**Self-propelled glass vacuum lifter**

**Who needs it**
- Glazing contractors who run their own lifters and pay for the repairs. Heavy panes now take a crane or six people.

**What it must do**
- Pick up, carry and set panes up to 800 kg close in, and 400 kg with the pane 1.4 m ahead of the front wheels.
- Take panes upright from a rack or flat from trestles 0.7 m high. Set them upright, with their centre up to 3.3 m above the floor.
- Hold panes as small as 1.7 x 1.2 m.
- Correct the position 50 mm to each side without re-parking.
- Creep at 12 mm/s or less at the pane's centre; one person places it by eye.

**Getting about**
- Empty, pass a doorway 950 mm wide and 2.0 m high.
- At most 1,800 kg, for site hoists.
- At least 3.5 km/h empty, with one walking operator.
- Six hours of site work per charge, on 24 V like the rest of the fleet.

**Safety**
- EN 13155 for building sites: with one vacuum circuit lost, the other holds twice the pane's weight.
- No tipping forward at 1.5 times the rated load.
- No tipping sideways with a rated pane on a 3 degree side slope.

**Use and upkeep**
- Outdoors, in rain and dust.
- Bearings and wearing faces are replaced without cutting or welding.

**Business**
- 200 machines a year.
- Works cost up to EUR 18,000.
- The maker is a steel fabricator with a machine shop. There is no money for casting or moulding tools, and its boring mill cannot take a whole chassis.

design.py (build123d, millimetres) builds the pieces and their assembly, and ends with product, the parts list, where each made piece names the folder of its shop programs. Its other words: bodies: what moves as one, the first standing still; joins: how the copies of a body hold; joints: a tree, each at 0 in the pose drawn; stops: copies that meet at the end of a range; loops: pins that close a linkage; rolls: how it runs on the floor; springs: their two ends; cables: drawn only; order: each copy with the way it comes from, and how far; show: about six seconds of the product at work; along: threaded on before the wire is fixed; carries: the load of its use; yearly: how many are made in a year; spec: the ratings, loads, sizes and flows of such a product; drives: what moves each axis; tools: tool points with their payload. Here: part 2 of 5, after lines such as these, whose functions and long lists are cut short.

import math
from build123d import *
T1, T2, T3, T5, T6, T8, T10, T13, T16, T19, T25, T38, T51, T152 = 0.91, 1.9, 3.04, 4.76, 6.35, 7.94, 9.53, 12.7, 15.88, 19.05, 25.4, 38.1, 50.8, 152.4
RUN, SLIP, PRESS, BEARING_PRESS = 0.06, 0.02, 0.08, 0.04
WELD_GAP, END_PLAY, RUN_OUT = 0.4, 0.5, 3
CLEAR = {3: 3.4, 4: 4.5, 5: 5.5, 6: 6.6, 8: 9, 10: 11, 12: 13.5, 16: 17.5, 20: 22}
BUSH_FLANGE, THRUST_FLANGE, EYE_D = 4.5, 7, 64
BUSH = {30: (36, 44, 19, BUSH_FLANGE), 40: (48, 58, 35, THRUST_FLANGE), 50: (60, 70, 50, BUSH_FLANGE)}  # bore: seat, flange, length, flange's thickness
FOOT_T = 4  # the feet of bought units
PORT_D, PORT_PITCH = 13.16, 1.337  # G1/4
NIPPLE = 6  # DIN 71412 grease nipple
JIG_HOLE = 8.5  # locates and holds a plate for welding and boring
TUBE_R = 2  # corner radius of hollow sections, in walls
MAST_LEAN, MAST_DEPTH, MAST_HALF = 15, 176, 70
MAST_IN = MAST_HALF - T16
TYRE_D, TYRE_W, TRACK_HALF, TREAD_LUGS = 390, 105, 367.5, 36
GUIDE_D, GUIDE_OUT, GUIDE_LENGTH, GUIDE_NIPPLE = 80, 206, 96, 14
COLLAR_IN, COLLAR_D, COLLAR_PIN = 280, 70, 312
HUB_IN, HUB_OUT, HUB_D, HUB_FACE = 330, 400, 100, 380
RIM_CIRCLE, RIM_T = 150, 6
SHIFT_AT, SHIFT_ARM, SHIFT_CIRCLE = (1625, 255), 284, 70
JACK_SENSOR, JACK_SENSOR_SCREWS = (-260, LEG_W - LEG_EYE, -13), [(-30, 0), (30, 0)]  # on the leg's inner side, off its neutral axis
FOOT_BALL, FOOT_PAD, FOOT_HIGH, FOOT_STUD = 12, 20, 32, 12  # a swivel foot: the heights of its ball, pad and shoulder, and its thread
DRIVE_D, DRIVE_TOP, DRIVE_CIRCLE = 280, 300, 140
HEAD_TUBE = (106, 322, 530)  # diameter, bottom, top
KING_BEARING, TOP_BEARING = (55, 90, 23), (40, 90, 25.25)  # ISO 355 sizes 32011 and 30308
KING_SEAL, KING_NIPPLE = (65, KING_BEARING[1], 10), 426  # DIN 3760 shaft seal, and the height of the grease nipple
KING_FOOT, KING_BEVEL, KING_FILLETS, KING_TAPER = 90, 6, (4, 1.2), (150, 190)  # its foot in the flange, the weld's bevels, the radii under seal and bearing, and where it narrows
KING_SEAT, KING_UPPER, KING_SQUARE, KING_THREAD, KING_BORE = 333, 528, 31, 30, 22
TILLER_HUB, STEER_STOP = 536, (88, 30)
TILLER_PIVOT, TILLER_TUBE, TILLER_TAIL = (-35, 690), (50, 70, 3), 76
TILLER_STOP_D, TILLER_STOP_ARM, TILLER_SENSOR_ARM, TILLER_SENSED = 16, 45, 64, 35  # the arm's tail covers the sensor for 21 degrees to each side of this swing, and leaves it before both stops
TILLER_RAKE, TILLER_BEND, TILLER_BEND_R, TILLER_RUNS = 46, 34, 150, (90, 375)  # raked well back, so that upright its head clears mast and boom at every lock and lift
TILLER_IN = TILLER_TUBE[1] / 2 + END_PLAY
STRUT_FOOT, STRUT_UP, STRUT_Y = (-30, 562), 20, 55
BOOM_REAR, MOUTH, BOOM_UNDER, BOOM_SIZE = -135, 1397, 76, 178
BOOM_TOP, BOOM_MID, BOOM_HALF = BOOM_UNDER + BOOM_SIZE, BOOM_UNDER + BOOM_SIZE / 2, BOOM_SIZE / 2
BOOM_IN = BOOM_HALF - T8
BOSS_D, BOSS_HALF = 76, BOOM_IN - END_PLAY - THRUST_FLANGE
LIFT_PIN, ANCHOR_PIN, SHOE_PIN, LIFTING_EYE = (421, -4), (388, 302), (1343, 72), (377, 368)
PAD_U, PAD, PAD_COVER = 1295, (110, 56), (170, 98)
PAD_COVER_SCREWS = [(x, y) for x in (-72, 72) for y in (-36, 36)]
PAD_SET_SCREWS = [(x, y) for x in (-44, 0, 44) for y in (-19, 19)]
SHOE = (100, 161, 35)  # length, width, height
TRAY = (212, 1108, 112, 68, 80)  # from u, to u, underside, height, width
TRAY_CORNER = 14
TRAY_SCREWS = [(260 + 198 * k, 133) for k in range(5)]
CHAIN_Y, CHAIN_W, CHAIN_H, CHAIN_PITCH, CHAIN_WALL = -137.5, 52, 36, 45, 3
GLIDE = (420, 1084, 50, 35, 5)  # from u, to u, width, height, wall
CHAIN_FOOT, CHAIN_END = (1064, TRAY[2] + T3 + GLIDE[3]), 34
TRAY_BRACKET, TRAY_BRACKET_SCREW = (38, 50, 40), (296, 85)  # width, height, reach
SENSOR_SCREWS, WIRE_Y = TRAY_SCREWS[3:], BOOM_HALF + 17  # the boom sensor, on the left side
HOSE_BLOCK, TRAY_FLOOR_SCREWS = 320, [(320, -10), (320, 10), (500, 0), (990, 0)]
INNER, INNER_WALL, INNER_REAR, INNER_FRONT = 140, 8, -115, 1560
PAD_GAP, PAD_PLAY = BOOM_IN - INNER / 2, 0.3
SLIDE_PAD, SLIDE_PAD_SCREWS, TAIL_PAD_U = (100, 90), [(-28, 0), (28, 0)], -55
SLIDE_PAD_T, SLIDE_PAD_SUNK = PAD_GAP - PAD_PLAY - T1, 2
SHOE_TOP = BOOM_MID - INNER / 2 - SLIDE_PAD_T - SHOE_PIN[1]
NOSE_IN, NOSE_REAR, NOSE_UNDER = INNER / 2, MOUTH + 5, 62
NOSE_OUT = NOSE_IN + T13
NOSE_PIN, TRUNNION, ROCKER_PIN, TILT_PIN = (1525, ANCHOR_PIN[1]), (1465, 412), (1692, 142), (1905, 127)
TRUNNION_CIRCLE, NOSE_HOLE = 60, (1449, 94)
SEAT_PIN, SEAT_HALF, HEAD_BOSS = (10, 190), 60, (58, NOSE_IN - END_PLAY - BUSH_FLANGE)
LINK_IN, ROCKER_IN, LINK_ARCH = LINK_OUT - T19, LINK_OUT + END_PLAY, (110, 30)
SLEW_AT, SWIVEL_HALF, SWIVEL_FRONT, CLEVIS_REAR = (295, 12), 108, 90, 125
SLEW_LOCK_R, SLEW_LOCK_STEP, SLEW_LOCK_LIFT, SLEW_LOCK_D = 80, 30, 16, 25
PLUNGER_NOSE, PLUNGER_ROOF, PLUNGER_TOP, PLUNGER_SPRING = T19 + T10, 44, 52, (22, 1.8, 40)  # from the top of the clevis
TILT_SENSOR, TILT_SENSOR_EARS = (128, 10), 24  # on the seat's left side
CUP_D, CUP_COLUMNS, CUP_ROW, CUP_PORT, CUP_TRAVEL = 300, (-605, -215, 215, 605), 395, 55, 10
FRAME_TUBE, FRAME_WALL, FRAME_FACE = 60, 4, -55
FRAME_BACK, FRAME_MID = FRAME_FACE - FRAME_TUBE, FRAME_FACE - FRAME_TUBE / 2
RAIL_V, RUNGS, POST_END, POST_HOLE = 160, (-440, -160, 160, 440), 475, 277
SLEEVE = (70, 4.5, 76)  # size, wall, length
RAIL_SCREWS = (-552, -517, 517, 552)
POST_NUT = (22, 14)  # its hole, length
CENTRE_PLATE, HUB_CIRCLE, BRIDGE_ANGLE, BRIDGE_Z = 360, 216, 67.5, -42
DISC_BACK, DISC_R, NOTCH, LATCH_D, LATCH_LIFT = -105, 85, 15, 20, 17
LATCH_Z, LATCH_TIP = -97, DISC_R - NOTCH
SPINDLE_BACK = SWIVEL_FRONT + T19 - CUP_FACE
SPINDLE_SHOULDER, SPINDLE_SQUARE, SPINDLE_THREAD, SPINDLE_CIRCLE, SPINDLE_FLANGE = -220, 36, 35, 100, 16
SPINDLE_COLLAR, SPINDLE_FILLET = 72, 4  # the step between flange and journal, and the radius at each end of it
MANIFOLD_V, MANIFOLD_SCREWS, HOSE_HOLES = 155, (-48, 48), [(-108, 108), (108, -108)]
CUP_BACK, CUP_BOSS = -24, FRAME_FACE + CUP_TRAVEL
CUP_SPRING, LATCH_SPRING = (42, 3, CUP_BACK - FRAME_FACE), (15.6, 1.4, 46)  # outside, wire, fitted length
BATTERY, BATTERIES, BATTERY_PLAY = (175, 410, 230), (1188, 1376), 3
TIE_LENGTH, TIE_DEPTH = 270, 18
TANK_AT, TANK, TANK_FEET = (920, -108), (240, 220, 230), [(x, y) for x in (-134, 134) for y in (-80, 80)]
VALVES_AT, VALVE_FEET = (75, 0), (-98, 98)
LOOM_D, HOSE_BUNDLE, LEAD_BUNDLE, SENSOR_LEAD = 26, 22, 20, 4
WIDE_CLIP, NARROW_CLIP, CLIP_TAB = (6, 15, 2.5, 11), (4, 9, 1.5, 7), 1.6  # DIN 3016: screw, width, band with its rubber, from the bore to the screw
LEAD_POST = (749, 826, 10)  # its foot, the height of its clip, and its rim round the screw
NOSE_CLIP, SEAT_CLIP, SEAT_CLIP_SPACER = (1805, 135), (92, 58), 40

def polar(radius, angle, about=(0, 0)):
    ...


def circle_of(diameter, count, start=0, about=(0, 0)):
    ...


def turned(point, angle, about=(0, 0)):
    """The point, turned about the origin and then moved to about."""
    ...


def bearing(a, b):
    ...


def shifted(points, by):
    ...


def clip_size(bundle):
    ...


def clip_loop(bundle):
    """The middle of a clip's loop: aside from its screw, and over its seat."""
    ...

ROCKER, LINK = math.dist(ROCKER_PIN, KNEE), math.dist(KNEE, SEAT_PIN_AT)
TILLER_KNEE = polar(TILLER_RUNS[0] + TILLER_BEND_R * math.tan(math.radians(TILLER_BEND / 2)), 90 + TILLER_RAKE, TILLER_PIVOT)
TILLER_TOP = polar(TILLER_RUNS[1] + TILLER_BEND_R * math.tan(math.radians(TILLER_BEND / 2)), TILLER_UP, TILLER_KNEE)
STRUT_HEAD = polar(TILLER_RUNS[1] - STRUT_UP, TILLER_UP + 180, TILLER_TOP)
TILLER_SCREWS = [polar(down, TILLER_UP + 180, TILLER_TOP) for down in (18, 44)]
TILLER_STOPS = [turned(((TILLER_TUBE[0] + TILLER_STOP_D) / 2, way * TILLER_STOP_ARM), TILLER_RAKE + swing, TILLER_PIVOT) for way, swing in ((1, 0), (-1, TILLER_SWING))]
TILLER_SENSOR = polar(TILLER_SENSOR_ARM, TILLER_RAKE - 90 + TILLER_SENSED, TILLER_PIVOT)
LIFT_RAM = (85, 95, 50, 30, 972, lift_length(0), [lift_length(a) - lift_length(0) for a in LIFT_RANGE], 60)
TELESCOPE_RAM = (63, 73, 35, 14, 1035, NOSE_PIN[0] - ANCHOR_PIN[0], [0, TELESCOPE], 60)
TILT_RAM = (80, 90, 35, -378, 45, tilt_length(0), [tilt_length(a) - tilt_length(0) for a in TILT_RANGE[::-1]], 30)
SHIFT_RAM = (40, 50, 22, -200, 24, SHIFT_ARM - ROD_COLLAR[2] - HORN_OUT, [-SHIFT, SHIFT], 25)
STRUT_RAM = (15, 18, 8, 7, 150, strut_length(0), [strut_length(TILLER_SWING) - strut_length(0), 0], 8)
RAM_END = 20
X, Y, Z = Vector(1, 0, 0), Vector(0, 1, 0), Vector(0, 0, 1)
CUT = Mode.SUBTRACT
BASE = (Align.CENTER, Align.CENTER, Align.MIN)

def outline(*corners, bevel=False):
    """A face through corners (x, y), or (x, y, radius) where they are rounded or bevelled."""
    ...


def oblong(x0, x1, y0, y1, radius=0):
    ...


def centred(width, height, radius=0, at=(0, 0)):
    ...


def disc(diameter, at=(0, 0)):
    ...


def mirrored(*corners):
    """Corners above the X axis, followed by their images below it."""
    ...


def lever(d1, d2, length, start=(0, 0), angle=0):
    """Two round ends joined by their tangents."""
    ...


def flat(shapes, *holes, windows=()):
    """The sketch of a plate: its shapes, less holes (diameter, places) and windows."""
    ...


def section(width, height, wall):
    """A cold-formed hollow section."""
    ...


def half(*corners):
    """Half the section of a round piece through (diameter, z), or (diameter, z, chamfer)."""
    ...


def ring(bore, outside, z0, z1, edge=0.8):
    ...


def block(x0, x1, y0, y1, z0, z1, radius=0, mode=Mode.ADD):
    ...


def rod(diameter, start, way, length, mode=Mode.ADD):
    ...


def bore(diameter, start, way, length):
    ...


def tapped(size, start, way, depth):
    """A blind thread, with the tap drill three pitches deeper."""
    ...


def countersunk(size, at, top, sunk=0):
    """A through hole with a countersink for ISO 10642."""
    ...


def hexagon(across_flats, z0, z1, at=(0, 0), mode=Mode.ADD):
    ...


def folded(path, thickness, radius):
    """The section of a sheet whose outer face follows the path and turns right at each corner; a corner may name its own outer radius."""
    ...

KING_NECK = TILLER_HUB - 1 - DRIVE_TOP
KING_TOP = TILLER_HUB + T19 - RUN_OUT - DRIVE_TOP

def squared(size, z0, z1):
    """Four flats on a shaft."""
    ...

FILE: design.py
def make_kingpin():
    """Full braking bends it with 72 MPa under the lower bearing, or 170 in the fillet there. The foot's bevels take a weld from each side; both are dressed flush, and see a range of 26 MPa."""
    foot, land, seat = KING_FOOT - WELD_GAP, KING_SEAL[0], KING_SEAT - DRIVE_TOP
    lower, upper, run = KING_BEARING[0] - SLIP, TOP_BEARING[0] - SLIP, seat + KING_BEARING[2] + 2
    body = [(lower, run), (KING_BEARING[0] - 1, run + 2), (KING_BEARING[0] - 1, KING_TAPER[0]), (upper, KING_TAPER[1])]
    with BuildPart() as part:
        revolve(half((KING_BORE, 0, 1), (foot, 0, KING_BEVEL), (foot, T16, KING_BEVEL), (land, T16), (land, seat, 0.8), (lower, seat), *body,
                     (upper, KING_TOP, 1), (KING_THREAD, KING_TOP), (KING_THREAD, KING_TOP + 16, 1.2), (KING_BORE, KING_TOP + 16, 1)), Axis.Z)
        for diameter, z, radius in zip((land, lower), (T16, seat), KING_FILLETS):
            fillet(part.edges().filter_by(GeomType.CIRCLE).filter_by(lambda e: math.dist((2 * e.radius, e.arc_center.Z), (diameter, z)) < 0.01), radius)
        squared(KING_SQUARE, KING_NECK, KING_TOP)
    return part.part


def make_kingpin_flange():
    """Its wide half meets the steering stop at full lock."""
    wide = flat(disc(216), windows=[oblong(-STEER_STOP[1] / 2, 120, -120, 120)])
    with BuildPart() as part:
        extrude(flat([disc(168), wide], (KING_FOOT, [(0, 0)]), (CLEAR[12], circle_of(DRIVE_CIRCLE, 4, 45))), T16)
    return part.part


def make_dust_cap():
    rise = TILLER_HUB - KING_UPPER
    with BuildPart() as part:
        revolve(half((40.2, 0, 0.5), (52, 0, 0.5), (52, 3), (HEAD_TUBE[0], 3, 0.5), (HEAD_TUBE[0], rise, 2), (40.2, rise, 0.5)), Axis.Z)
    return part.part


def make_tiller_hub():
    with BuildPart() as part:
        extrude(flat(centred(84, 2 * TILLER_IN), windows=[centred(KING_SQUARE + 0.3, KING_SQUARE + 0.3, 2)]), T19)
    return part.part


def make_tiller_cheek():
    shape = outline((-48, TILLER_HUB), (44, TILLER_HUB), (44, 700, 40), (24, 752, 24), (-52, 772, 22), (-68, 720, 32), (-68, 660, 32), (-48, 620, 40))
    with BuildPart() as part:
        extrude(flat(shape, (12.2, [TILLER_PIVOT]), (TILLER_STOP_D + 0.2, TILLER_STOPS), (12, [TILLER_SENSOR]), (6, [STRUT_FOOT])), T10)
    return part.part


def make_tiller_stop():
    with BuildPart() as part:
        rod(TILLER_STOP_D, (0, 0, -TILLER_IN - T10), Z, 2 * (TILLER_IN + T10))
    return part.part


def make_lead_post():
    """Stands between the tiller's cheeks, seen from the front. Its clip holds the steering's leads on the steering axis."""
    (foot, z, rim), y = LEAD_POST, clip_loop(LEAD_BUNDLE)[0]
    shape = outline((-TILLER_IN, foot), (TILLER_IN, foot), (TILLER_IN, z + rim, 8), (-rim, z + rim, 8), (-TILLER_IN, foot + 2 * rim, 8))
    with BuildPart() as part:
        extrude(flat(shape, (6, [(y, z)])), T10)
    return part.part


TILLER_START = polar(TILLER_TAIL, TILLER_RAKE - 90, TILLER_PIVOT)


def make_tiller_arm():
    def at(point, y=0):
        return Vector(point[0], y, point[1])

    with BuildPart() as part:
        with BuildLine() as path:
            FilletPolyline(at(TILLER_START), at(TILLER_KNEE), at(TILLER_TOP), radius=TILLER_BEND_R)
        sweep(Plane(at(TILLER_START), at(polar(1, TILLER_RAKE)), at(TILLER_KNEE) - at(TILLER_START)) * section(*TILLER_TUBE), path.wire())
        bore(12.2, at(TILLER_PIVOT, -TILLER_IN), Y, 2 * TILLER_IN)
        for place in (*TILLER_SCREWS, STRUT_HEAD):
            bore(CLEAR[6], at(place, TILLER_IN), -Y, 8)
    return part.part


def make_strut_boss():
    length = TILLER_IN + T10 - TILLER_TUBE[1] / 2
    with BuildPart() as part:
        revolve(half((6, 0), (22, 0, 0.5), (22, length, 0.5), (6, length)), Axis.Z)
    return part.part


# ---------------------------------------------------------------- Outer boom
def pad_window():
    return centred(PAD[0] + 0.6, PAD[1] + 0.6, 4)


def make_boom_side():
    u, v = SHOE_PIN
    cheek = [(BOOM_REAR - 4, 80, 20), (-62, -96, 96), (62, -96, 96), (140, 47, 50), (330, 47), (400, BOOM_UNDER)]
    lobe = [(u - 38, BOOM_UNDER, 10), (u - 20, v - 26, 26), (u + 20, v - 26, 26), (u + 38, BOOM_UNDER, 10)]
    shape = outline(*cheek, *lobe, (MOUTH, BOOM_UNDER), (MOUTH, BOOM_TOP), (BOOM_REAR, BOOM_TOP))
    with BuildPart() as part:
        extrude(flat(shape, (EYE_D + WELD_GAP, [(0, 0)]), (20, [SHOE_PIN]), (8, shifted(PAD_COVER_SCREWS, (PAD_U, BOOM_MID))), (6, TRAY_SCREWS), windows=[Pos(PAD_U, BOOM_MID) * pad_window()]), T8)
    return part.part


def make_boom_roof():
    """Its pad lies crosswise, so that a key reaches the screws on both sides of the telescope cylinder."""
    holes = [turned(at, 90, (PAD_U, 0)) for at in PAD_COVER_SCREWS]
    with BuildPart() as part:
        extrude(flat(oblong(BOOM_REAR, MOUTH, -BOOM_IN, BOOM_IN), (8, holes), windows=[Pos(PAD_U, 0) * Rot(0, 0, 90) * pad_window()]), T8)
    return part.part


def make_boom_floor():
    with BuildPart() as part:
        extrude(oblong(BOOM_REAR, SHOE_PIN[0] - SHOE[0] / 2 - 2, -BOOM_IN, BOOM_IN), T8)
    return part.part


def make_boom_end():
    with BuildPart() as part:
        extrude(flat(centred(2 * BOOM_IN, 2 * BOOM_IN), (12, [(0, 12 - BOOM_IN / 2)])), T8)  # vent
    return part.part


def make_pivot_ring():
    with BuildPart() as part:
        revolve(half((40, -T8, 0.8), (EYE_D, -T8, 0.8), (EYE_D, 0), (116, 0), (116, T13, 1), (40, T13, 0.8)), Axis.Z)
        bore(8, (-42, 0, 0), Z, T13)
    return part.part


def make_lift_lug():
    u, v = LIFT_PIN
    shape = outline((245, 98, 6), (245, 78, 6), (305, 70, 40), (u - 32, v - 47, 46), (u + 32, v - 47, 46), (505, 72, 40), (556, 79, 6), (556, 98, 6))
    with BuildPart() as part:
        extrude(flat(shape, (40, [LIFT_PIN]), (6, [TRAY_BRACKET_SCREW])), T13)
    return part.part


def make_anchor_lug():
    shape = outline((247, 215, 6), (461, 215, 6), (461, 376, 20), (358, 424, 40), (283, 254, 40), (247, 252, 4))
    with BuildPart() as part:
        extrude(flat(shape, (20, [ANCHOR_PIN]), (36, [LIFTING_EYE])), T13)
    return part.part


def make_side_ring():
    with BuildPart() as part:
        extrude(flat(disc(76), (52, [(0, 0)])), T5)
    return part.part


def make_pad_cover():
    with BuildPart() as part:
        extrude(flat(centred(*PAD_COVER, 8), (CLEAR[8], PAD_COVER_SCREWS), (8, PAD_SET_SCREWS)), T8)
    return part.part


def make_pad_plate():
    """Spreads the set screws' push over the nylon."""
    with BuildPart() as part:
        extrude(centred(*PAD, 5), T3)
    return part.part


def make_mouth_pad():
    with BuildPart() as part:
        extrude(centred(*PAD, 5), PAD_GAP + T8 - T3 - PAD_PLAY)
    return part.part


def make_wear_shoe():
    """Takes the inner boom's 25 kN from its slide pad right out to the boom's sides. A set screw locks it on its pin once it lies flat."""
    length, width, height = SHOE
    with BuildPart() as part:
        block(-length / 2, length / 2, SHOE_TOP - height, SHOE_TOP, -width / 2, width / 2)
        bore(20, (0, 0, -width / 2), Z, width)
        bore(8, (0, 0, 0), -Y, height)
        for u, _ in SLIDE_PAD_SCREWS:
            tapped(8, (u, SHOE_TOP, 0), -Y, 16)
    return part.part


TRAY_PATH, TRAY_BEND = [(0, TRAY[3]), (0, 0), (-TRAY[4], 0), (-TRAY[4], TRAY[3] - 4)], 4
CHAIN_SCREWS = (-11, 11)


def make_chain_tray():
    """Drawn from its rear end, with Y = 0 against the boom. The driver reaches its screws through the outer wall."""
    start, end, under, _, width = TRAY
    with BuildPart() as part:
        extrude(Plane.YZ * folded(TRAY_PATH, T3, TRAY_BEND), end - start, dir=X)
        fillet(part.edges().filter_by(Axis.Y).group_by(Axis.Y)[0], TRAY_CORNER)
        for u, v in TRAY_SCREWS:
            bore(CLEAR[6], (u - start, 0, v - under), -Y, T3)
            bore(12, (u - start, -width, v - under), Y, T3)
        for u, y in TRAY_FLOOR_SCREWS:
            bore(CLEAR[4], (u - start, CHAIN_Y + BOOM_HALF + y, 0), Z, T3)
    return part.part


BRACKET_PATH = [(-TRAY_BRACKET[2], 0), (0, 0), (0, -TRAY_BRACKET[1])]


def make_tray_bracket():
    """Props the tray's rear end on the lift lug; drawn from the tray's underside."""
    with BuildPart() as part:
        extrude(Plane.YZ * folded(BRACKET_PATH, T3, TRAY_BEND), TRAY_BRACKET[0] / 2, both=True)
        bore(CLEAR[6], (0, 0, TRAY_BRACKET_SCREW[1] - TRAY[2]), -Y, T3)
    return part.part


def make_glide_tube():
    """The chain lies on it, and the hoses run forward through it to the chain's fixed end."""
    start, end, width, height, wall = GLIDE
    with BuildPart() as part:
        extrude(Plane.YZ.offset(start) * flat(centred(width, height), windows=[centred(width - 2 * wall, height - 2 * wall)]), end - start)
        for u, y in TRAY_FLOOR_SCREWS[2:]:
            bore(4, (u, y, 0), -Z, height)
        for y in CHAIN_SCREWS:
            bore(4, (CHAIN_FOOT[0], y, 0), Z, height)
    return part.part


# ---------------------------------------------------------------- Inner boom and nose
def make_inner_boom():
    with BuildPart() as part:
        extrude(Plane.YZ.offset(INNER_REAR) * section(INNER, INNER, INNER_WALL), INNER_FRONT - INNER_REAR)
        for way in (Y, -Y, Z, -Z):
            for u, _ in SLIDE_PAD_SCREWS:
                bore(8, X * (TAIL_PAD_U + u) + way * INNER / 2, -way, INNER_WALL)
    return part.part


def make_slide_pad():
    with BuildPart() as part:
        extrude(centred(*SLIDE_PAD, 5), SLIDE_PAD_T)
        for at in SLIDE_PAD_SCREWS:
            countersunk(8, at, SLIDE_PAD_T, SLIDE_PAD_SUNK)
    return part.part


def make_pad_shim():
    """Its thickness is picked to leave the pad its play in the welded boom."""
    with BuildPart() as part:
        extrude(flat(centred(*SLIDE_PAD, 5), (CLEAR[8], SLIDE_PAD_SCREWS)), T1)
    return part.part


NOSE_SLOPE = [(1836, 218), (1682, 316)]
TRUNNION_SCREWS = circle_of(TRUNNION_CIRCLE, 4, 0, TRUNNION)


def make_nose_plate():
    tip = [(TILT_PIN[0] + 62, NOSE_UNDER, 60), (TILT_PIN[0] + 62, 164, 55)]
    ear = [(1478, 480, 47), (1398, 426, 47), (1446, 360), (1478, 323, 6), (1440, 321, 6), (1440, 240, 10), (NOSE_REAR, 240)]
    shape = outline((NOSE_REAR, NOSE_UNDER), *tip, *NOSE_SLOPE, *ear)
    with BuildPart() as part:
        extrude(flat(shape, (30, [TRUNNION, ROCKER_PIN, TILT_PIN]), (20, [NOSE_PIN]), (8, [*TRUNNION_SCREWS, NOSE_HOLE]), (4, [NOSE_CLIP])), T13)
    return part.part


def make_nose_doubler():
    with BuildPart() as part:
        extrude(flat(outline((1458, 228, 6), (1808, 228, 4), (1668, 318, 10), (1458, 318, 6)), (20, [NOSE_PIN])), T5)
    return part.part


def make_nose_floor():
    with BuildPart() as part:
        extrude(oblong(INNER_FRONT - 100, TILT_PIN[0] - 100, -NOSE_IN, NOSE_IN), T8)
    return part.part


def make_chain_bracket():
    with BuildPart() as part:
        extrude(flat(outline((-14, -NOSE_OUT), (-14, CHAIN_Y - 28, 6), (24, CHAIN_Y - 28, 6), (24, -NOSE_OUT)), (4, [(0, CHAIN_Y + y) for y in CHAIN_SCREWS])), T8)
    return part.part


def make_trunnion():
    with BuildPart() as part:
        revolve(half((0, -36), (30 - RUN, -36, 1), (30 - RUN, 0), (90, 0, 0.5), (90, 8, 1), (0, 8)), Axis.Z)
        for at in circle_of(TRUNNION_CIRCLE, 4):
            bore(CLEAR[8], (*at, 0), Z, 8)
    return part.part


# ---------------------------------------------------------------- Linkage, tilt seat and swivel
def make_rocker_plate():
    with BuildPart() as part:
        extrude(flat(lever(92, 62, ROCKER), (HEAD_BOSS[0] + WELD_GAP, [(0, 0)]), (30, [(ROCKER, 0)])), T16)
    return part.part


LINK_JIG = [((LINK_ARCH[0] + end) / 2, LINK_ARCH[1] / 2) for end in (0, LINK)]


def make_link_plate():
    arms = [lever(84, 68, math.dist(LINK_ARCH, end), LINK_ARCH, bearing(LINK_ARCH, end)) for end in ((0, 0), (LINK, 0))]
    with BuildPart() as part:
        extrude(flat(arms, (BUSH[30][0], [(0, 0), (LINK, 0)]), (JIG_HOLE, LINK_JIG)), T19)
    return part.part


def make_link_spacer():
    with BuildPart() as part:
        rod(45, (0, 0, -LINK_IN), Z, 2 * LINK_IN)
    return part.part


SEAT_WEB = SLEW_AT[0] - SWIVEL_HALF - T13
SEAT_JIG = [(150, -30), (150, 50), (50, 90)]
TILT_SENSOR_SCREWS = shifted([(-TILT_SENSOR_EARS, 0), (TILT_SENSOR_EARS, 0)], TILT_SENSOR)


def make_seat_plate():
    low, high, (a, h) = SLEW_AT[1] - BOOM_IN, SLEW_AT[1] + BOOM_IN, SEAT_PIN
    shape = outline((SEAT_WEB, low), (SEAT_WEB, high), (CLEVIS_REAR - 12, high, 8), (a + 30, h + 40, 38), (a - 30, h + 40, 38), (-66, -40, 46), (CLEVIS_REAR - 12, low))
    with BuildPart() as part:
        extrude(flat(shape, (HEAD_BOSS[0] + WELD_GAP, [(0, 0)]), (30, [SEAT_PIN]), (JIG_HOLE, SEAT_JIG), (4, [*TILT_SENSOR_SCREWS, SEAT_CLIP])), T16)
    return part.part


def make_seat_web():
    with BuildPart() as part:
        extrude(centred(2 * NOSE_IN, 2 * BOOM_IN), T13)
    return part.part


def make_clevis_plate():
    """Drawn from the slew pin; the upper one carries the slew lock."""
    with BuildPart() as part:
        extrude(flat(outline(*mirrored((CLEVIS_REAR - SLEW_AT[0], NOSE_IN + 4, 6), (-50, NOSE_IN + 4, 30), (46, 32, 44))), (40, [(0, 0)]), (SLEW_LOCK_D, [(-SLEW_LOCK_R, 0)])), T19)
    return part.part


def make_lock_pad():
    """Guides the plunger down to the index plate, so that it works in shear."""
    with BuildPart() as part:
        extrude(flat(disc(46), (SLEW_LOCK_D, [(0, 0)])), T10)
    return part.part


def make_plunger_body():
    """Houses the plunger's spring."""
    with BuildPart() as part:
        revolve(half((SLEW_LOCK_D + 1, 0, 0.5), (36, 0, 0.5), (36, PLUNGER_TOP, 1.5), (13, PLUNGER_TOP, 0.5), (13, PLUNGER_ROOF), (SLEW_LOCK_D + 1, PLUNGER_ROOF)), Axis.Z)
    return part.part


PLUNGER_END = PLUNGER_TOP + 16


def make_plunger_pin():
    """Takes 38 kN when a slewed 800 kg pane is tilted down, and bends with 210 MPa. Its middle step stops against the body's roof."""
    tip, seat, step = -PLUNGER_NOSE - SLEW_LOCK_LIFT, PLUNGER_ROOF - PLUNGER_SPRING[2], PLUNGER_ROOF - SLEW_LOCK_LIFT
    with BuildPart() as part:
        revolve(half((0, tip), (SLEW_LOCK_D - RUN, tip, 1), (SLEW_LOCK_D - RUN, seat, 0.5), (17, seat), (17, step, 0.5), (12, step), (12, PLUNGER_TOP, 0.5), (8, PLUNGER_TOP), (8, PLUNGER_END, 0.8),
                     (0, PLUNGER_END)), Axis.Z)
    return part.part


def make_index_plate():
    """Its straight sides meet the seat's web at full slew. The plunger is put in through the lower plate's holes."""
    shape = [disc(2 * SWIVEL_HALF - 6), outline(*mirrored((0, SWIVEL_HALF - 4), (30, SWIVEL_HALF), (SWIVEL_FRONT, SWIVEL_HALF)))]
    locks = [polar(SLEW_LOCK_R, angle) for angle in range(90, 271, SLEW_LOCK_STEP)]
    with BuildPart() as part:
        extrude(flat(shape, (BOSS_D + WELD_GAP, [(0, 0)]), (SLEW_LOCK_D + 0.5, locks), windows=[oblong(SWIVEL_FRONT, SWIVEL_HALF, -SWIVEL_HALF, SWIVEL_HALF)]), T16)
    return part.part


def make_swivel_face():
    with BuildPart() as part:
        extrude(flat(centred(2 * SWIVEL_HALF, 2 * MAST_HALF + 8, 4), (40, [(0, 0)]), (12, circle_of(SPINDLE_CIRCLE, 6))), T19)
    return part.part


def make_spindle():
    """Hollow for the two vacuum lines; its spigot centres it in the swivel's face."""
    shoulder, neck = SPINDLE_SHOULDER - SPINDLE_BACK, DISC_BACK - SPINDLE_BACK
    top = neck + T16 - RUN_OUT
    with BuildPart() as part:
        revolve(half((19, -6), (40 - RUN, -6, 1), (40 - RUN, 0), (128, 0, 1), (128, SPINDLE_FLANGE, 1), (SPINDLE_COLLAR, SPINDLE_FLANGE), (SPINDLE_COLLAR, shoulder, 1),
                     (50 - RUN, shoulder), (50 - RUN, top, 1), (SPINDLE_THREAD, top), (SPINDLE_THREAD, top + 15, 1.2), (20, top + 15), (20, top - 3), (19, top - 3)), Axis.Z)
        for corner in ((SPINDLE_COLLAR, SPINDLE_FLANGE), (50 - RUN, shoulder)):
            fillet(part.edges().filter_by(GeomType.CIRCLE).filter_by(lambda e: math.dist((2 * e.radius, e.arc_center.Z), corner) < 0.01), SPINDLE_FILLET)
        squared(SPINDLE_SQUARE, neck, top)
        for at in circle_of(SPINDLE_CIRCLE, 6):
            bore(CLEAR[12], (*at, 0), Z, SPINDLE_FLANGE)
    return part.part

def make_index_disc():
    notches = [Rot(0, 0, 45 * k) * oblong(LATCH_TIP, DISC_R + 5, -LATCH_D / 2 - 0.15, LATCH_D / 2 + 0.15) for k in range(8)]
    with BuildPart() as part:
        extrude(flat(disc(2 * DISC_R), windows=[centred(SPINDLE_SQUARE + 0.3, SPINDLE_SQUARE + 0.3, 0.5), *notches]), T16)
    return part.part


# ---------------------------------------------------------------- Cup frame
RAIL_HALF = CUP_COLUMNS[-1] - SLEEVE[0] / 2
RUNG_HOLES = (LATCH_D + 2, 9)
HUB_BOLTS = circle_of(HUB_CIRCLE, 8, BRIDGE_ANGLE)


def frame_tube(v0, v1):
    """Square tube along Y."""
    extrude(Plane.ZX.offset(v0) * section(FRAME_TUBE, FRAME_TUBE, FRAME_WALL), v1 - v0)


def make_rail():
    with BuildPart() as part:
        frame_tube(-RAIL_HALF, RAIL_HALF)
        for s in RAIL_SCREWS:
            bore(8, (-FRAME_TUBE, s, 0), X, 2 * FRAME_TUBE)
    return part.part


def make_rung():
    """Drilled for the latch: wide toward the hub, narrow toward the knob."""
    with BuildPart() as part:
        frame_tube(FRAME_TUBE / 2 - RAIL_V, RAIL_V - FRAME_TUBE / 2)
        for way, diameter in zip((-X, X), RUNG_HOLES):
            bore(diameter, Z * (LATCH_Z - FRAME_MID), way, FRAME_TUBE)
    return part.part


def make_post():
    with BuildPart() as part:
        frame_tube(RAIL_V + FRAME_TUBE / 2, POST_END)
        bore(20.5, (0, CUP_ROW, -FRAME_TUBE), Z, 2 * FRAME_TUBE)
        bore(12, (-FRAME_TUBE, POST_HOLE, 0), X, 2 * FRAME_TUBE)
    return part.part


def make_end_post():
    with BuildPart() as part:
        frame_tube(-POST_END, POST_END)
        for side in (-1, 1):
            bore(20.5, (0, side * CUP_ROW, -FRAME_TUBE), Z, 2 * FRAME_TUBE)
            bore(POST_NUT[0], (0, side * RAIL_V, 0), -Z, FRAME_TUBE)
        for v in (-POST_HOLE, 0, POST_HOLE):
            bore(12, (-FRAME_TUBE, v, 0), X, 2 * FRAME_TUBE)
    return part.part


def make_post_nut():
    """Its chamfer takes the weld, which is dressed flush with the end post's back."""
    outside, length = POST_NUT[0] - WELD_GAP, POST_NUT[1]
    with BuildPart() as part:
        revolve(half((10, 0), (outside, 0, 3), (outside, length, 0.5), (10, length)), Axis.Z)
    return part.part


def make_post_sleeve():
    size, wall, length = SLEEVE
    with BuildPart() as part:
        extrude(Plane.ZX * section(size, size, wall), length / 2, both=True)
        bore(CLEAR[10], (0, 0, 0), -Z, size)
    return part.part


def make_centre_plate():
    manifolds = [(s, side * MANIFOLD_V) for side in (-1, 1) for s in MANIFOLD_SCREWS]
    with BuildPart() as part:
        extrude(flat(centred(CENTRE_PLATE, CENTRE_PLATE, 12), (GUIDE_D + WELD_GAP, [(0, 0)]), (CLEAR[10], HUB_BOLTS), (6, manifolds), (24, HOSE_HOLES)), T13)
    return part.part


def make_hub_flange():
    with BuildPart() as part:
        extrude(flat(disc(HUB_CIRCLE + 36), (GUIDE_D + WELD_GAP, [(0, 0)]), (10, HUB_BOLTS)), T13)
    return part.part


LATCH_GAP = 2  # between disc and guide
LATCH_GUIDE = RUNGS[2] - FRAME_TUBE / 2 - DISC_R - LATCH_GAP
LATCH_WALL = RUNGS[2] + FRAME_TUBE / 2 - FRAME_WALL


def make_latch_guide():
    """Welded to the bare centre plate, and reamed from that plate's edge. A mandrel through its bore then lines the plate up with the rungs."""
    with BuildPart() as part:
        extrude(Plane.YZ * flat(oblong(-18, 18, 0, 36), (LATCH_D, [(0, LATCH_Z - FRAME_BACK)])), LATCH_GUIDE)
    return part.part


def make_latch_bolt():
    """Its tail guides the spring and stops against the rung's far wall."""
    body, length = LATCH_WALL - LATCH_SPRING[2] - LATCH_TIP, LATCH_WALL - LATCH_LIFT - LATCH_TIP
    with BuildPart() as part:
        revolve(half((0, 0), (LATCH_D - 0.1, 0, 1), (LATCH_D - 0.1, body), (12, body), (12, length, 0.5), (0, length)), Axis.Z)
        tapped(8, (0, 0, length), -Z, 16)
    return part.part


LATCH_ROD, LATCH_THREAD = (LATCH_WALL - LATCH_LIFT - 13, RUNGS[3] + 52), 20


def make_latch_rod():
    with BuildPart() as part:
        rod(8, (0, 0, 0), Z, LATCH_ROD[1] - LATCH_ROD[0])
    return part.part


def coil(outside, wire, length):
    with BuildPart() as part:
        revolve(ring(outside - 2 * wire, outside, 0, length, 0), Axis.Z)
    return part.part


def make_latch_spring():
    return coil(*LATCH_SPRING)


def make_plunger_spring():
    return coil(*PLUNGER_SPRING)


def make_cup_spring():
    return coil(*CUP_SPRING)


UNION_SCREWS = [(-16, 0), (16, 0)]


def make_bridge():
    """Turns the rotary union's housing with the frame."""
    arms = [lever(50, 28, HUB_CIRCLE / 2, angle=angle) for angle in (0, 180)]
    with BuildPart() as part:
        extrude(flat(arms, (CLEAR[8], [(-HUB_CIRCLE / 2, 0), (HUB_CIRCLE / 2, 0)]), (CLEAR[5], UNION_SCREWS)), T5)
    return part.part


# ---------------------------------------------------------------- Bought: fasteners
# size: across flats or head diameter, head height, hexagon socket
HEX_HEAD = {8: (13, 5.3), 10: (16, 6.4), 12: (18, 7.5), 16: (24, 10)}
CAP_HEAD = {3: (5.5, 3, 2.5), 4: (7, 4, 3), 5: (8.5, 5, 4), 6: (10, 6, 5), 8: (13, 8, 6), 12: (18, 12, 10), 20: (30, 20, 17)}
BUTTON_HEAD = {3: (5.7, 1.65, 2), 4: (7.6, 2.2, 2.5), 5: (9.5, 2.75, 3), 6: (10.5, 3.3, 4), 8: (14, 4.4, 5), 10: (17.5, 5.5, 6)}
SUNK_SOCKET = {8: 5, 12: 8}
LOCK_NUT = {5: (8, 4.7, 6.2), 8: (13, 6.8, 9.2), 12: (18, 10.8, 14.4)}


def screw(name):
    """A standard screw by its name, such as ISO4762 M8x20."""
    standard, sizes = name.split(" M")
    d, length = map(int, sizes.split("x"))
    tip = [(0, -length), (d, -length, 0.6)]
    with BuildPart() as part:
        if standard in ("ISO4014", "ISO4017"):
            revolve(half(*tip, (d, 0), (0, 0)), Axis.Z)
            hexagon(HEX_HEAD[d][0], 0, HEX_HEAD[d][1])
        elif standard == "ISO4762":
            head, high, key = CAP_HEAD[d]
            revolve(half(*tip, (d, 0), (head, 0), (head, high, d / 10), (0, high)), Axis.Z)
            hexagon(key, 0.45 * high, high, mode=CUT)
        elif standard == "ISO7380":
            head, high, key = BUTTON_HEAD[d]
            revolve(half(*tip, (d, 0), (head, 0), (head, 0.15 * high), (0.8 * head, 0.65 * high), (0.5 * head, high), (0, high)), Axis.Z)
            hexagon(key, 0.4 * high, high, mode=CUT)
        elif standard == "ISO10642":
            revolve(half(*tip, (d, -0.62 * d), (2.24 * d, 0), (0, 0)), Axis.Z)
            hexagon(SUNK_SOCKET[d], -0.45 * d, 0, mode=CUT)
        else:
            revolve(half(*tip, (d, 0), (0, 0)), Axis.Z)
            hexagon(d / 2, -0.45 * d, 0, mode=CUT)
    return part.part


def lock_nut(d):
    """ISO 7040."""
    flats, high, top = LOCK_NUT[d]
    with BuildPart() as part:
        hexagon(flats, 0, high)
        rod(flats - 1, (0, 0, 0), Z, top)
        bore(d, (0, 0, 0), Z, top)
    return part.part


def slotted_nut(d, outside, high):
    """A KMK shaft nut; its own set screw locks it on the thread."""
    with BuildPart() as part:
        revolve(half((d, 0), (outside, 0, 1.5), (outside, high, 0.5), (d, high)), Axis.Z)
        with PolarLocations(outside / 2, 4):
            Box(4, 5, high, align=BASE, mode=CUT)
    return part.part


def shoulder_screw(d, length, thread, thread_length, head, high):
    """ISO 7379."""
    with BuildPart() as part:
        revolve(half((0, -length - thread_length), (thread, -length - thread_length, 0.6), (thread, -length), (d - 0.04, -length), (d - 0.04, 0), (head, 0), (head, high, 0.6), (0, high)), Axis.Z)
        hexagon(d / 2, 0.4 * high, high, mode=CUT)
    return part.part


def spacer(flats, length, male, male_length, female):
    """A hexagonal spacer with a stud at its foot and a thread in its head."""
    with BuildPart() as part:
        hexagon(flats, 0, length)
        rod(male, (0, 0, 0), -Z, male_length)
        bore(female, (0, 0, length), -Z, min(2.5 * female, length - 2))
    return part.part


def clip(bundle):
    """A rubber-lined P-clip, closed. Its screw stands at the origin, and the bundle runs along Y."""
    (size, width, band, _), (aside, over) = clip_size(bundle), clip_loop(bundle)
    with BuildPart() as part:
        extrude(Plane.XZ * flat([disc(bundle + 2 * band, (aside, over)), oblong(-width / 2, aside, 0, CLIP_TAB)], (bundle, [(aside, over)])), width / 2, both=True)
        bore(CLEAR[size], (0, 0, 0), Z, CLIP_TAB)
    return part.part


def make_tie_rod():
    with BuildPart() as part:
        revolve(ring(0, 8, -TIE_LENGTH, 0, 0.6), Axis.Z)
    return part.part


def make_spring_pin():
    with BuildPart() as part:
        revolve(ring(6, 10, 0, COLLAR_D, 0.6), Axis.Z)
    return part.part


def make_grease_nipple():
    with BuildPart() as part:
        revolve(half((0, -5.5), (NIPPLE, -5.5, 0.5), (NIPPLE, 3), (4.6, 5.5), (6.5, 7.5), (3, 10.5), (0, 10.5)), Axis.Z)
        hexagon(7, 0, 3)
    return part.part


def lip_seal(sizes):
    """A wiper or a shaft seal in a steel case, with its lip at the top."""
    inside, outside, width = sizes
    with BuildPart() as part:
        revolve(half((inside + 3, 0), (outside + BEARING_PRESS, 0, 0.4), (outside + BEARING_PRESS, width), (inside - 0.1, width), (inside - 0.1, width - 1), (inside + 3, width / 2)), Axis.Z)
    return part.part


def bearing_ring(sizes, outer, tapered=False):
    inside, outside, width = sizes
    middle = (inside + outside) / 2 + 0.1 * outer
    race = [(middle + 9, 0), (middle - 1, width)] if tapered else [(middle, 0), (middle, 0.25 * width), (middle + 6, 0.4 * width), (middle + 6, 0.6 * width), (middle, 0.75 * width), (middle, width)]
    seat = outside if outer else inside
    with BuildPart() as part:
        revolve(half((seat, 0, 1.5 if tapered and not outer else 0.6), *race, (seat, width, 0.6)), Axis.Z)
    return part.part


# ---------------------------------------------------------------- Bought: cylinders, along Z
def barrel_of(ram):
    inside, outside, shaft, z0, z1, _, (back, out), piston = ram
    rod(outside, (0, 0, z0), Z, z1 - z0)
    bore(inside, (0, 0, z0 + RAM_END), Z, out - back + piston)
    bore(shaft + 0.1, (0, 0, z0 + RAM_END), Z, z1 - z0)


def rod_of(ram, short=0):
    inside, _, shaft, z0, _, end, (back, _), piston = ram
    start = z0 + RAM_END - back
    rod(inside - 0.1, (0, 0, start), Z, piston)
    rod(shaft, (0, 0, start), Z, end - start - short)


def eye(z, outside, inside, width):
    """A cross tube with its bushes."""
    rod(outside, (0, -width / 2, z), Y, width)
    bore(inside, (0, -width / 2, z), Y, width)


LIFT_PORTS = [(70, 32, z) for z in (150, 190)]  # under the piston and over it, on the cylinder's side of the valve


def make_lift_barrel():
    top = LIFT_RAM[4]
    with BuildPart() as part:
        barrel_of(LIFT_RAM)
        revolve(ring(LIFT_RAM[1] - 2, LIFT_RAM[1] + 3, top - 50, top), Axis.Z)
        eye(0, 76, 40, 2 * MAST_IN - 1)
        block(44, 78, -30, 16, top - 85, top - 55, 3)
        rod(14, (56, -21, 210), Z, top - 295)  # the steel pipe beside the wrapped hose
        block(44, 95, -32, 32, 130, 210, 3)  # counterbalance valve
        for at in LIFT_PORTS:
            bore(PORT_D, at, -Y, 12)
    return part.part


def make_lift_rod():
    with BuildPart() as part:
        rod_of(LIFT_RAM, 22)
        eye(LIFT_RAM[5], 70, 40, 2 * BOOM_HALF - 1)
    return part.part


def make_telescope_barrel():
    top = TELESCOPE_RAM[4]
    with BuildPart() as part:
        barrel_of(TELESCOPE_RAM)
        eye(0, 44, 20, 2 * BOOM_HALF - 1)
        block(-67, -32, -25, 25, 90, 160, 3)  # holding valve
        block(-57, -32, -12, 12, top - 60, top - 35, 3)
        rod(12, (-47, 0, 160), Z, top - 220)
    return part.part


def make_telescope_rod():
    with BuildPart() as part:
        rod_of(TELESCOPE_RAM, 12)
        eye(TELESCOPE_RAM[5], 44, 20, 2 * NOSE_IN - 1)
    return part.part


TILT_PORTS = [(-57, 32, z) for z in (-50, -78)]  # to each side of the piston, on the cylinder's side of the valve


def make_tilt_barrel():
    rear = TILT_RAM[3]
    with BuildPart() as part:
        rod(72, (0, END_PLAY - NOSE_IN, 0), Y, 2 * NOSE_IN - 1)
        barrel_of(TILT_RAM)
        for side in (-1, 1):
            bore(30, (0, side * NOSE_IN, 0), -side * Y, 24)
        revolve(ring(TILT_RAM[1] - 2, TILT_RAM[1] + 4, rear + 2, rear + 18), Axis.Z)
        block(-74, -42, -12, 12, rear + 18, rear + 44, 3)
        block(-70, -42, -8, 32, -92, -22, 3)  # double holding valve
        for at in TILT_PORTS:
            bore(PORT_D, at, -Y, 12)
    return part.part


def make_tilt_rod():
    with BuildPart() as part:
        rod_of(TILT_RAM, 24)
        eye(TILT_RAM[5], 58, 30, 2 * (LINK_IN - BUSH_FLANGE - END_PLAY))
        bore(100, (0, LINK_IN - BUSH_FLANGE - END_PLAY, TILT_RAM[5]), Y, 10)
        bore(100, (0, BUSH_FLANGE + END_PLAY - LINK_IN, TILT_RAM[5]), -Y, 10)
    return part.part


def make_shift_barrel():
    with BuildPart() as part:
        extrude(flat(disc(88), (CLEAR[8], circle_of(SHIFT_CIRCLE, 4, -6))), 12)
        barrel_of(SHIFT_RAM)
    return part.part


def make_shift_rod():
    with BuildPart() as part:
        rod_of(SHIFT_RAM)
        bore(12, (0, 0, SHIFT_RAM[5]), -Z, 28)
    return part.part


def make_strut_barrel():
    with BuildPart() as part:
        barrel_of(STRUT_RAM)
        eye(0, 18, 8.1, 19)
    return part.part


def make_strut_rod():
    with BuildPart() as part:
        rod_of(STRUT_RAM, 6)
        eye(STRUT_RAM[5], 18, 8.1, 19)
    return part.part


# ---------------------------------------------------------------- Bought: wheels and tiller head
RIM_BED, RIM_LIP, SIDEWALL_RIB = 206, 228, 300


def make_front_tyre():
    side = TYRE_W / 2
    profile = [(RIM_BED / 2, -40), (RIM_LIP / 2, -46), (RIM_LIP / 2 + 22, -side, 30), (TYRE_D / 2, -side + 2, 24)]
    with BuildPart() as part:
        revolve(Plane.XZ * outline(*mirrored(*profile)), Axis.Z)
        revolve(ring(TYRE_D - 14, TYRE_D + 2, -3, 3, 0), Axis.Z, mode=CUT)
        for way, start in ((1, 0), (-1, 180 / TREAD_LUGS)):
            revolve(ring(TYRE_D - 14, TYRE_D + 2, *sorted((way * 22, way * 27)), 0), Axis.Z, mode=CUT)
            revolve(ring(SIDEWALL_RIB, SIDEWALL_RIB + 8, *sorted((way * (side - 4), way * (side + 0.5)))), Axis.Z)
            with PolarLocations(TYRE_D / 2, TREAD_LUGS, start):
                with Locations((0, 0, way * (side / 2 + 2))):
                    Box(20, 9, side, mode=CUT)
    return part.part


def make_front_rim():
    face = HUB_FACE - TRACK_HALF
    with BuildPart() as part:
        revolve(half((RIM_BED, -40), (RIM_LIP, -46), (RIM_LIP, -50), (RIM_BED - 12, -43), (RIM_BED - 12, face), (HUB_D + WELD_GAP, face), (HUB_D + WELD_GAP, face + RIM_T),
                     (RIM_BED - 22, face + RIM_T), (RIM_BED - 10, 43), (RIM_LIP, 50), (RIM_LIP, 46), (RIM_BED, 40)), Axis.Z)
        for diameter, places in ((CLEAR[10], circle_of(RIM_CIRCLE, 6, 30)), (28, circle_of(RIM_CIRCLE - 8, 6))):
            for at in places:
                bore(diameter, (*at, face), Z, RIM_T)
    return part.part


def make_drive_motor():
    """Motor, brake, gearbox and bracket of the drive wheel, from the wheel's middle."""
    top = DRIVE_TOP - DRIVE_D / 2
    with BuildPart() as part:
        revolve(Rot(90, 0, 0) * half((0, -84), (176, -84, 8), (176, -52), (160, -52), (160, 52), (168, 52), (168, 76, 4), (128, 76), (128, 118, 5), (100, 118), (100, 146, 4), (0, 146)), Axis.Y)
        block(-55, 55, 54, 80, 0, top - 8, 6)
        block(-32, 32, -112, -70, 55, 100, 6)
        for x, z in circle_of(64, 3, 10):
            rod(11, (x, -146, z), -Y, 4)
        rod(168, (0, 0, top), -Z, 16)
        for at in circle_of(DRIVE_CIRCLE, 4, 45):
            bore(12, (*at, top), -Z, 16)
        bore(KING_BORE, (0, 0, top), -Z, 10)  # the outlet of its three flying leads
    return part.part


def make_drive_hub():
    with BuildPart() as part:
        revolve(ring(160.2, 220, -50, 50, 2), Axis.Z)
    return part.part


def make_drive_tyre():
    with BuildPart() as part:
        revolve(Plane.XZ * outline((110, 4), (DRIVE_D / 2, 4, 6), (DRIVE_D / 2, 50, 12), (110, 50)), Axis.Z)
    return part.part


HEAD_LEAN, GRIP_HALF, THUMB = 20, 175, (150, 46)


def make_tiller_head():
    """Two hand loops round the switch housing; its spigot goes into the arm."""
    width, depth, wall = TILLER_TUBE
    leaning = Rot(0, HEAD_LEAN, 0) * Plane.YZ.location
    loops = [outline((side * 52, 62, 10), (side * 146, 106, 14), (side * 146, 140, 10), (side * 52, 140, 10)) for side in (-1, 1)]
    with BuildPart() as part:
        extrude(leaning * flat(outline((-40, 8), (40, 8), (GRIP_HALF, 80, 50), (GRIP_HALF, 172, 35), (-GRIP_HALF, 172, 35), (-GRIP_HALF, 80, 50)), windows=loops), 17, both=True)
        fillet(part.edges().filter_by(lambda e: abs((leaning.inverse() * Pos(e.center())).position.Z) > 16), 8)
        extrude(leaning * outline((-36, 10), (36, 10), (THUMB[1], 60), (THUMB[1], 205, 22), (-THUMB[1], 205, 22), (-THUMB[1], 60)), 34, both=True)
        block(-width / 2 - 4, width / 2 + 10, -depth / 2 - 4, depth / 2 + 4, 0, 30, 8)
        block(wall + 0.2 - width / 2, width / 2 - wall - 0.2, wall + 0.2 - depth / 2, depth / 2 - wall, -60, 0, 4)
        for place in TILLER_SCREWS:
            bore(6, (0, depth / 2, -math.dist(place, TILLER_TOP)), -Y, 18)
    return part.part


def make_thumb_switch():
    with BuildPart() as part:
        extrude(outline((18, -38, 8), (40, -50, 8), (44, 44, 10), (18, 44, 8)), 26)
    return part.part


def make_belly_button():
    with BuildPart() as part:
        extrude(outline((-30, 0), (30, 0), (24, 16, 10), (-24, 16, 10)), 24, both=True)
    return part.part


SENSOR_NOSE, SENSOR_TAIL = T10 - 1, 30


def inductive_sensor():
    """With its lock nut."""
    with BuildPart() as part:
        rod(12, (0, 0, -SENSOR_NOSE), Z, SENSOR_NOSE + SENSOR_TAIL)
        hexagon(17, 0, 4)
    return part.part


def make_jack_sensor():
    """Reads the leg's bending between its two screws, and so the load on the jack."""
    with BuildPart() as part:
        extrude(flat(centred(math.dist(*JACK_SENSOR_SCREWS) + 18, 20, 4), (CLEAR[6], JACK_SENSOR_SCREWS)), 6)
        block(-20, 20, -10, 10, 0, 18, 3)
    return part.part


LOCK_PIN = 90


def make_lock_pin():
    with BuildPart() as part:
        revolve(half((0, -LOCK_PIN), (11.9, -LOCK_PIN, 2), (11.9, 0), (22, 0), (22, 8), (12, 12), (12, 20), (26, 24), (26, 32, 3), (0, 32)), Axis.Z)
    return part.part


def make_jack_foot():
    """The pad of a swivel foot; it stands still while the screw turns."""
    with BuildPart() as part:
        revolve(half((0, 0), (84, 0, 2), (84, 8), (36, FOOT_PAD), (14, FOOT_PAD), (14, FOOT_BALL), (0, FOOT_BALL)), Axis.Z)
        with Locations((0, 0, FOOT_BALL)):
            Sphere(9.05, mode=CUT)
    return part.part


def make_foot_stud():
    with BuildPart() as part:
        with Locations((0, 0, FOOT_BALL)):
            Sphere(9)
        rod(10, (0, 0, FOOT_BALL), Z, FOOT_HIGH - FOOT_BALL)
        hexagon(19, FOOT_PAD + 4, FOOT_HIGH)
        revolve(ring(0, FOOT_STUD, FOOT_HIGH - 1, FOOT_HIGH + 20, 0.6), Axis.Z)
    return part.part


def make_jack_knob():
    with BuildPart() as part:
        with Locations((0, 0, 16)):
            Sphere(12.5)
        revolve(half((0, -9), (8, -9, 0.6), (8, 0), (14, 0), (14, 10), (0, 10)), Axis.Z)
    return part.part


# ---------------------------------------------------------------- Bought: head and cups
def make_plunger_knob():
    with BuildPart() as part:
        revolve(half((8.5, 0), (20, 0, 1), (23, 12), (23, 80, 4), (0, 80), (0, 20), (8, 20), (8, RUN_OUT), (8.5, RUN_OUT)), Axis.Z)
    return part.part


def make_cup_pad():
    with BuildPart() as part:
        revolve(half((0, -8), (120, -8), (124, -9), (196, -9), (204, -6), (262, -6), (CUP_D - 22, -3), (CUP_D - 16, 0), (CUP_D, 0, 1), (CUP_D, -4), (276, -16), (0, -16)), Axis.Z)
        with Locations((0, 0, -10)), PolarLocations(97, 12, 15):
            Box(66, 2.5, 6, align=BASE, mode=CUT)
        bore(22, (CUP_PORT, 0, 0), -Z, 16)
    return part.part


def make_cup_plate():
    with BuildPart() as part:
        revolve(half((0, -16), (270, -16), (264, CUP_BACK), (34, CUP_BACK), (34, CUP_BOSS), (16, CUP_BOSS), (16, CUP_BOSS + 25), (0, CUP_BOSS + 25)), Axis.Z)
        rod(22, (CUP_PORT, 0, -16), Z, 7)
        rod(15, (CUP_PORT, 0, CUP_BACK), -Z, 18)
        bore(5, (CUP_PORT, 0, 0), -Z, 50)
    return part.part


def make_tube_plug():
    inside = FRAME_TUBE - 2 * FRAME_WALL + 0.08
    with BuildPart() as part:
        extrude(centred(FRAME_TUBE, FRAME_TUBE, TUBE_R * FRAME_WALL), 4)
        extrude(section(inside, inside, FRAME_WALL / TUBE_R), -14)
    return part.part


def make_latch_knob():
    with BuildPart() as part:
        revolve(half((8, -14), (16, -14), (28, -4), (28, 10, 6), (0, 10), (0, 2), (8, 2)), Axis.Z)
    return part.part


SPINDLE_END = DISC_BACK + T16 + 12


def make_union_stem():
    with BuildPart() as part:
        revolve(half((14, -14), (20, -14), (20, 0), (28, 0), (28, 3), (20, 3), (20, 28), (14, 28)), Axis.Z)
    return part.part


def make_union_housing():
    top = BRIDGE_Z - SPINDLE_END
    with BuildPart() as part:
        revolve(half((20.1, 3.2), (46, 3.2, 1), (46, top, 1), (0, top), (0, 28.2), (20.1, 28.2)), Axis.Z)
        for at in UNION_SCREWS:
            bore(5, (*at, top), -Z, 12)
    return part.part


def make_manifold():
    with BuildPart() as part:
        extrude(flat(centred(112, 26, 2), (CLEAR[6], [(s, 0) for s in MANIFOLD_SCREWS])), 24)
        for s in (-30, -10, 10, 30):
            rod(13, (s, 0, 24), Z, 10)
    return part.part


def chain_half(way, pin_end):
    """Half a link from x = 0: its two cheeks toward way, the inner ones with pins or the outer ones with eyes."""
    outer = CHAIN_W / 2 - CHAIN_WALL
    inner, at = outer - CHAIN_WALL - 0.3, (way * CHAIN_PITCH / 2, 0)
    cheek = [disc(CHAIN_H, at), oblong(*sorted((0, at[0])), 2 - CHAIN_H / 2, CHAIN_H / 2 - 2)]
    for side in (-1, 1):
        extrude(Pos(0, 0, side * inner) * centred(7, CHAIN_H - 4), CHAIN_W / 2 - inner, dir=side * Z)
        extrude(Pos(0, 0, side * inner) * flat(cheek) if pin_end else Pos(0, 0, side * outer) * flat(cheek, (14.4, [at])), CHAIN_WALL, dir=side * Z)
        if pin_end:
            rod(14, (*at, side * inner), side * Z, CHAIN_W / 2 - inner + 0.3)
            bore(6, (*at, side * inner), side * Z, CHAIN_W / 2)
    return inner


def make_chain_link():
    with BuildPart() as part:
        chain_half(-1, True)
        inner = chain_half(1, False)
        extrude(flat([centred(18, CHAIN_WALL, at=(0, side * (CHAIN_H / 2 - 3.5))) for side in (-1, 1)]), inner, both=True)
    return part.part


def make_chain_rivet():
    with BuildPart() as part:
        revolve(half((0, -6), (6, -6), (6, 0), (15.6, 0), (15.6, 1.6, 0.8), (0, 1.6)), Axis.Z)
    return part.part


def chain_end(pin_end):
    """An end bracket, with its screws CHAIN_END from its pin."""
    screws_at = CHAIN_END - CHAIN_PITCH / 2
    with BuildPart() as part:
        chain_half(-1, pin_end)
        block(-3.5, screws_at + 12, -CHAIN_H / 2, FOOT_T - CHAIN_H / 2, -CHAIN_W / 2, CHAIN_W / 2)
        for z in CHAIN_SCREWS:
            bore(CLEAR[4], (screws_at, -CHAIN_H / 2, z), Y, FOOT_T)
    return part.part


WIRE_OUTLET = (70, SENSOR_SCREWS[0][1] - NOSE_HOLE[1], WIRE_Y - BOOM_HALF)


def make_boom_sensor():
    """A draw wire reads the telescope, and a pendulum inside the boom's angle."""
    pitch = math.dist(*SENSOR_SCREWS)
    with BuildPart() as part:
        footed(centred(pitch + 24, 30, 5), 6, [(-pitch / 2, 0), (pitch / 2, 0)])
        revolve(ring(0, 96, 0, 34, 2), Axis.Z)
        rod(14, WIRE_OUTLET, -X, WIRE_OUTLET[0])
    return part.part


def make_wire_post():
    with BuildPart() as part:
        hexagon(13, 0, 8)
        revolve(ring(0, 8, -12, WIRE_Y - NOSE_OUT + 5, 0.6), Axis.Z)
        bore(3, (-4, 0, WIRE_Y - NOSE_OUT), X, 8)
    return part.part


def make_hose_block():
    with BuildPart() as part:
        block(-18, 18, -24, 24, 0, 50, 2)
        for _, y in TRAY_FLOOR_SCREWS[:2]:
            bore(4, (0, y, 0), Z, 10)
    return part.part


# ---------------------------------------------------------------- Bought: power, hydraulics, vacuum and controls
TERMINAL = 175


def footed(shape, size, places):
    """The mounting foot of a unit."""
    extrude(flat(shape, (CLEAR[size], places)), FOOT_T)


def make_battery():
    width, length, height = BATTERY
    with BuildPart() as part:
        block(-width / 2, width / 2, -length / 2, length / 2, 0, height, 6)
        for y in (-TERMINAL, TERMINAL):
            rod(20, (0, y, height), Z, 16)
    return part.part


def make_power_pack():
    length, width, height = TANK
    with BuildPart() as part:
        footed(centred(length + 52, width - 30, 6), 8, TANK_FEET)
        block(-length / 2, length / 2, -width / 2, width / 2, 0, height, 10)
        block(3 - length / 2, length / 2 - 3, 3 - width / 2, width / 2 - 3, 4, height - 16, 7, CUT)
        block(-112, 20, -95, 37, height, height + 55, 6)
        rod(114, (-46, -29, height + 55), Z, 165)
        rod(60, (-46, -29, height - 10), -Z, 90)
        rod(44, (-46, 46, height + 130), Z, 60)
        rod(36, (-80, 80, height), Z, 28)
        for y in VALVE_FEET:
            bore(8, (VALVES_AT[0], y, height), -Z, 14)
    return part.part
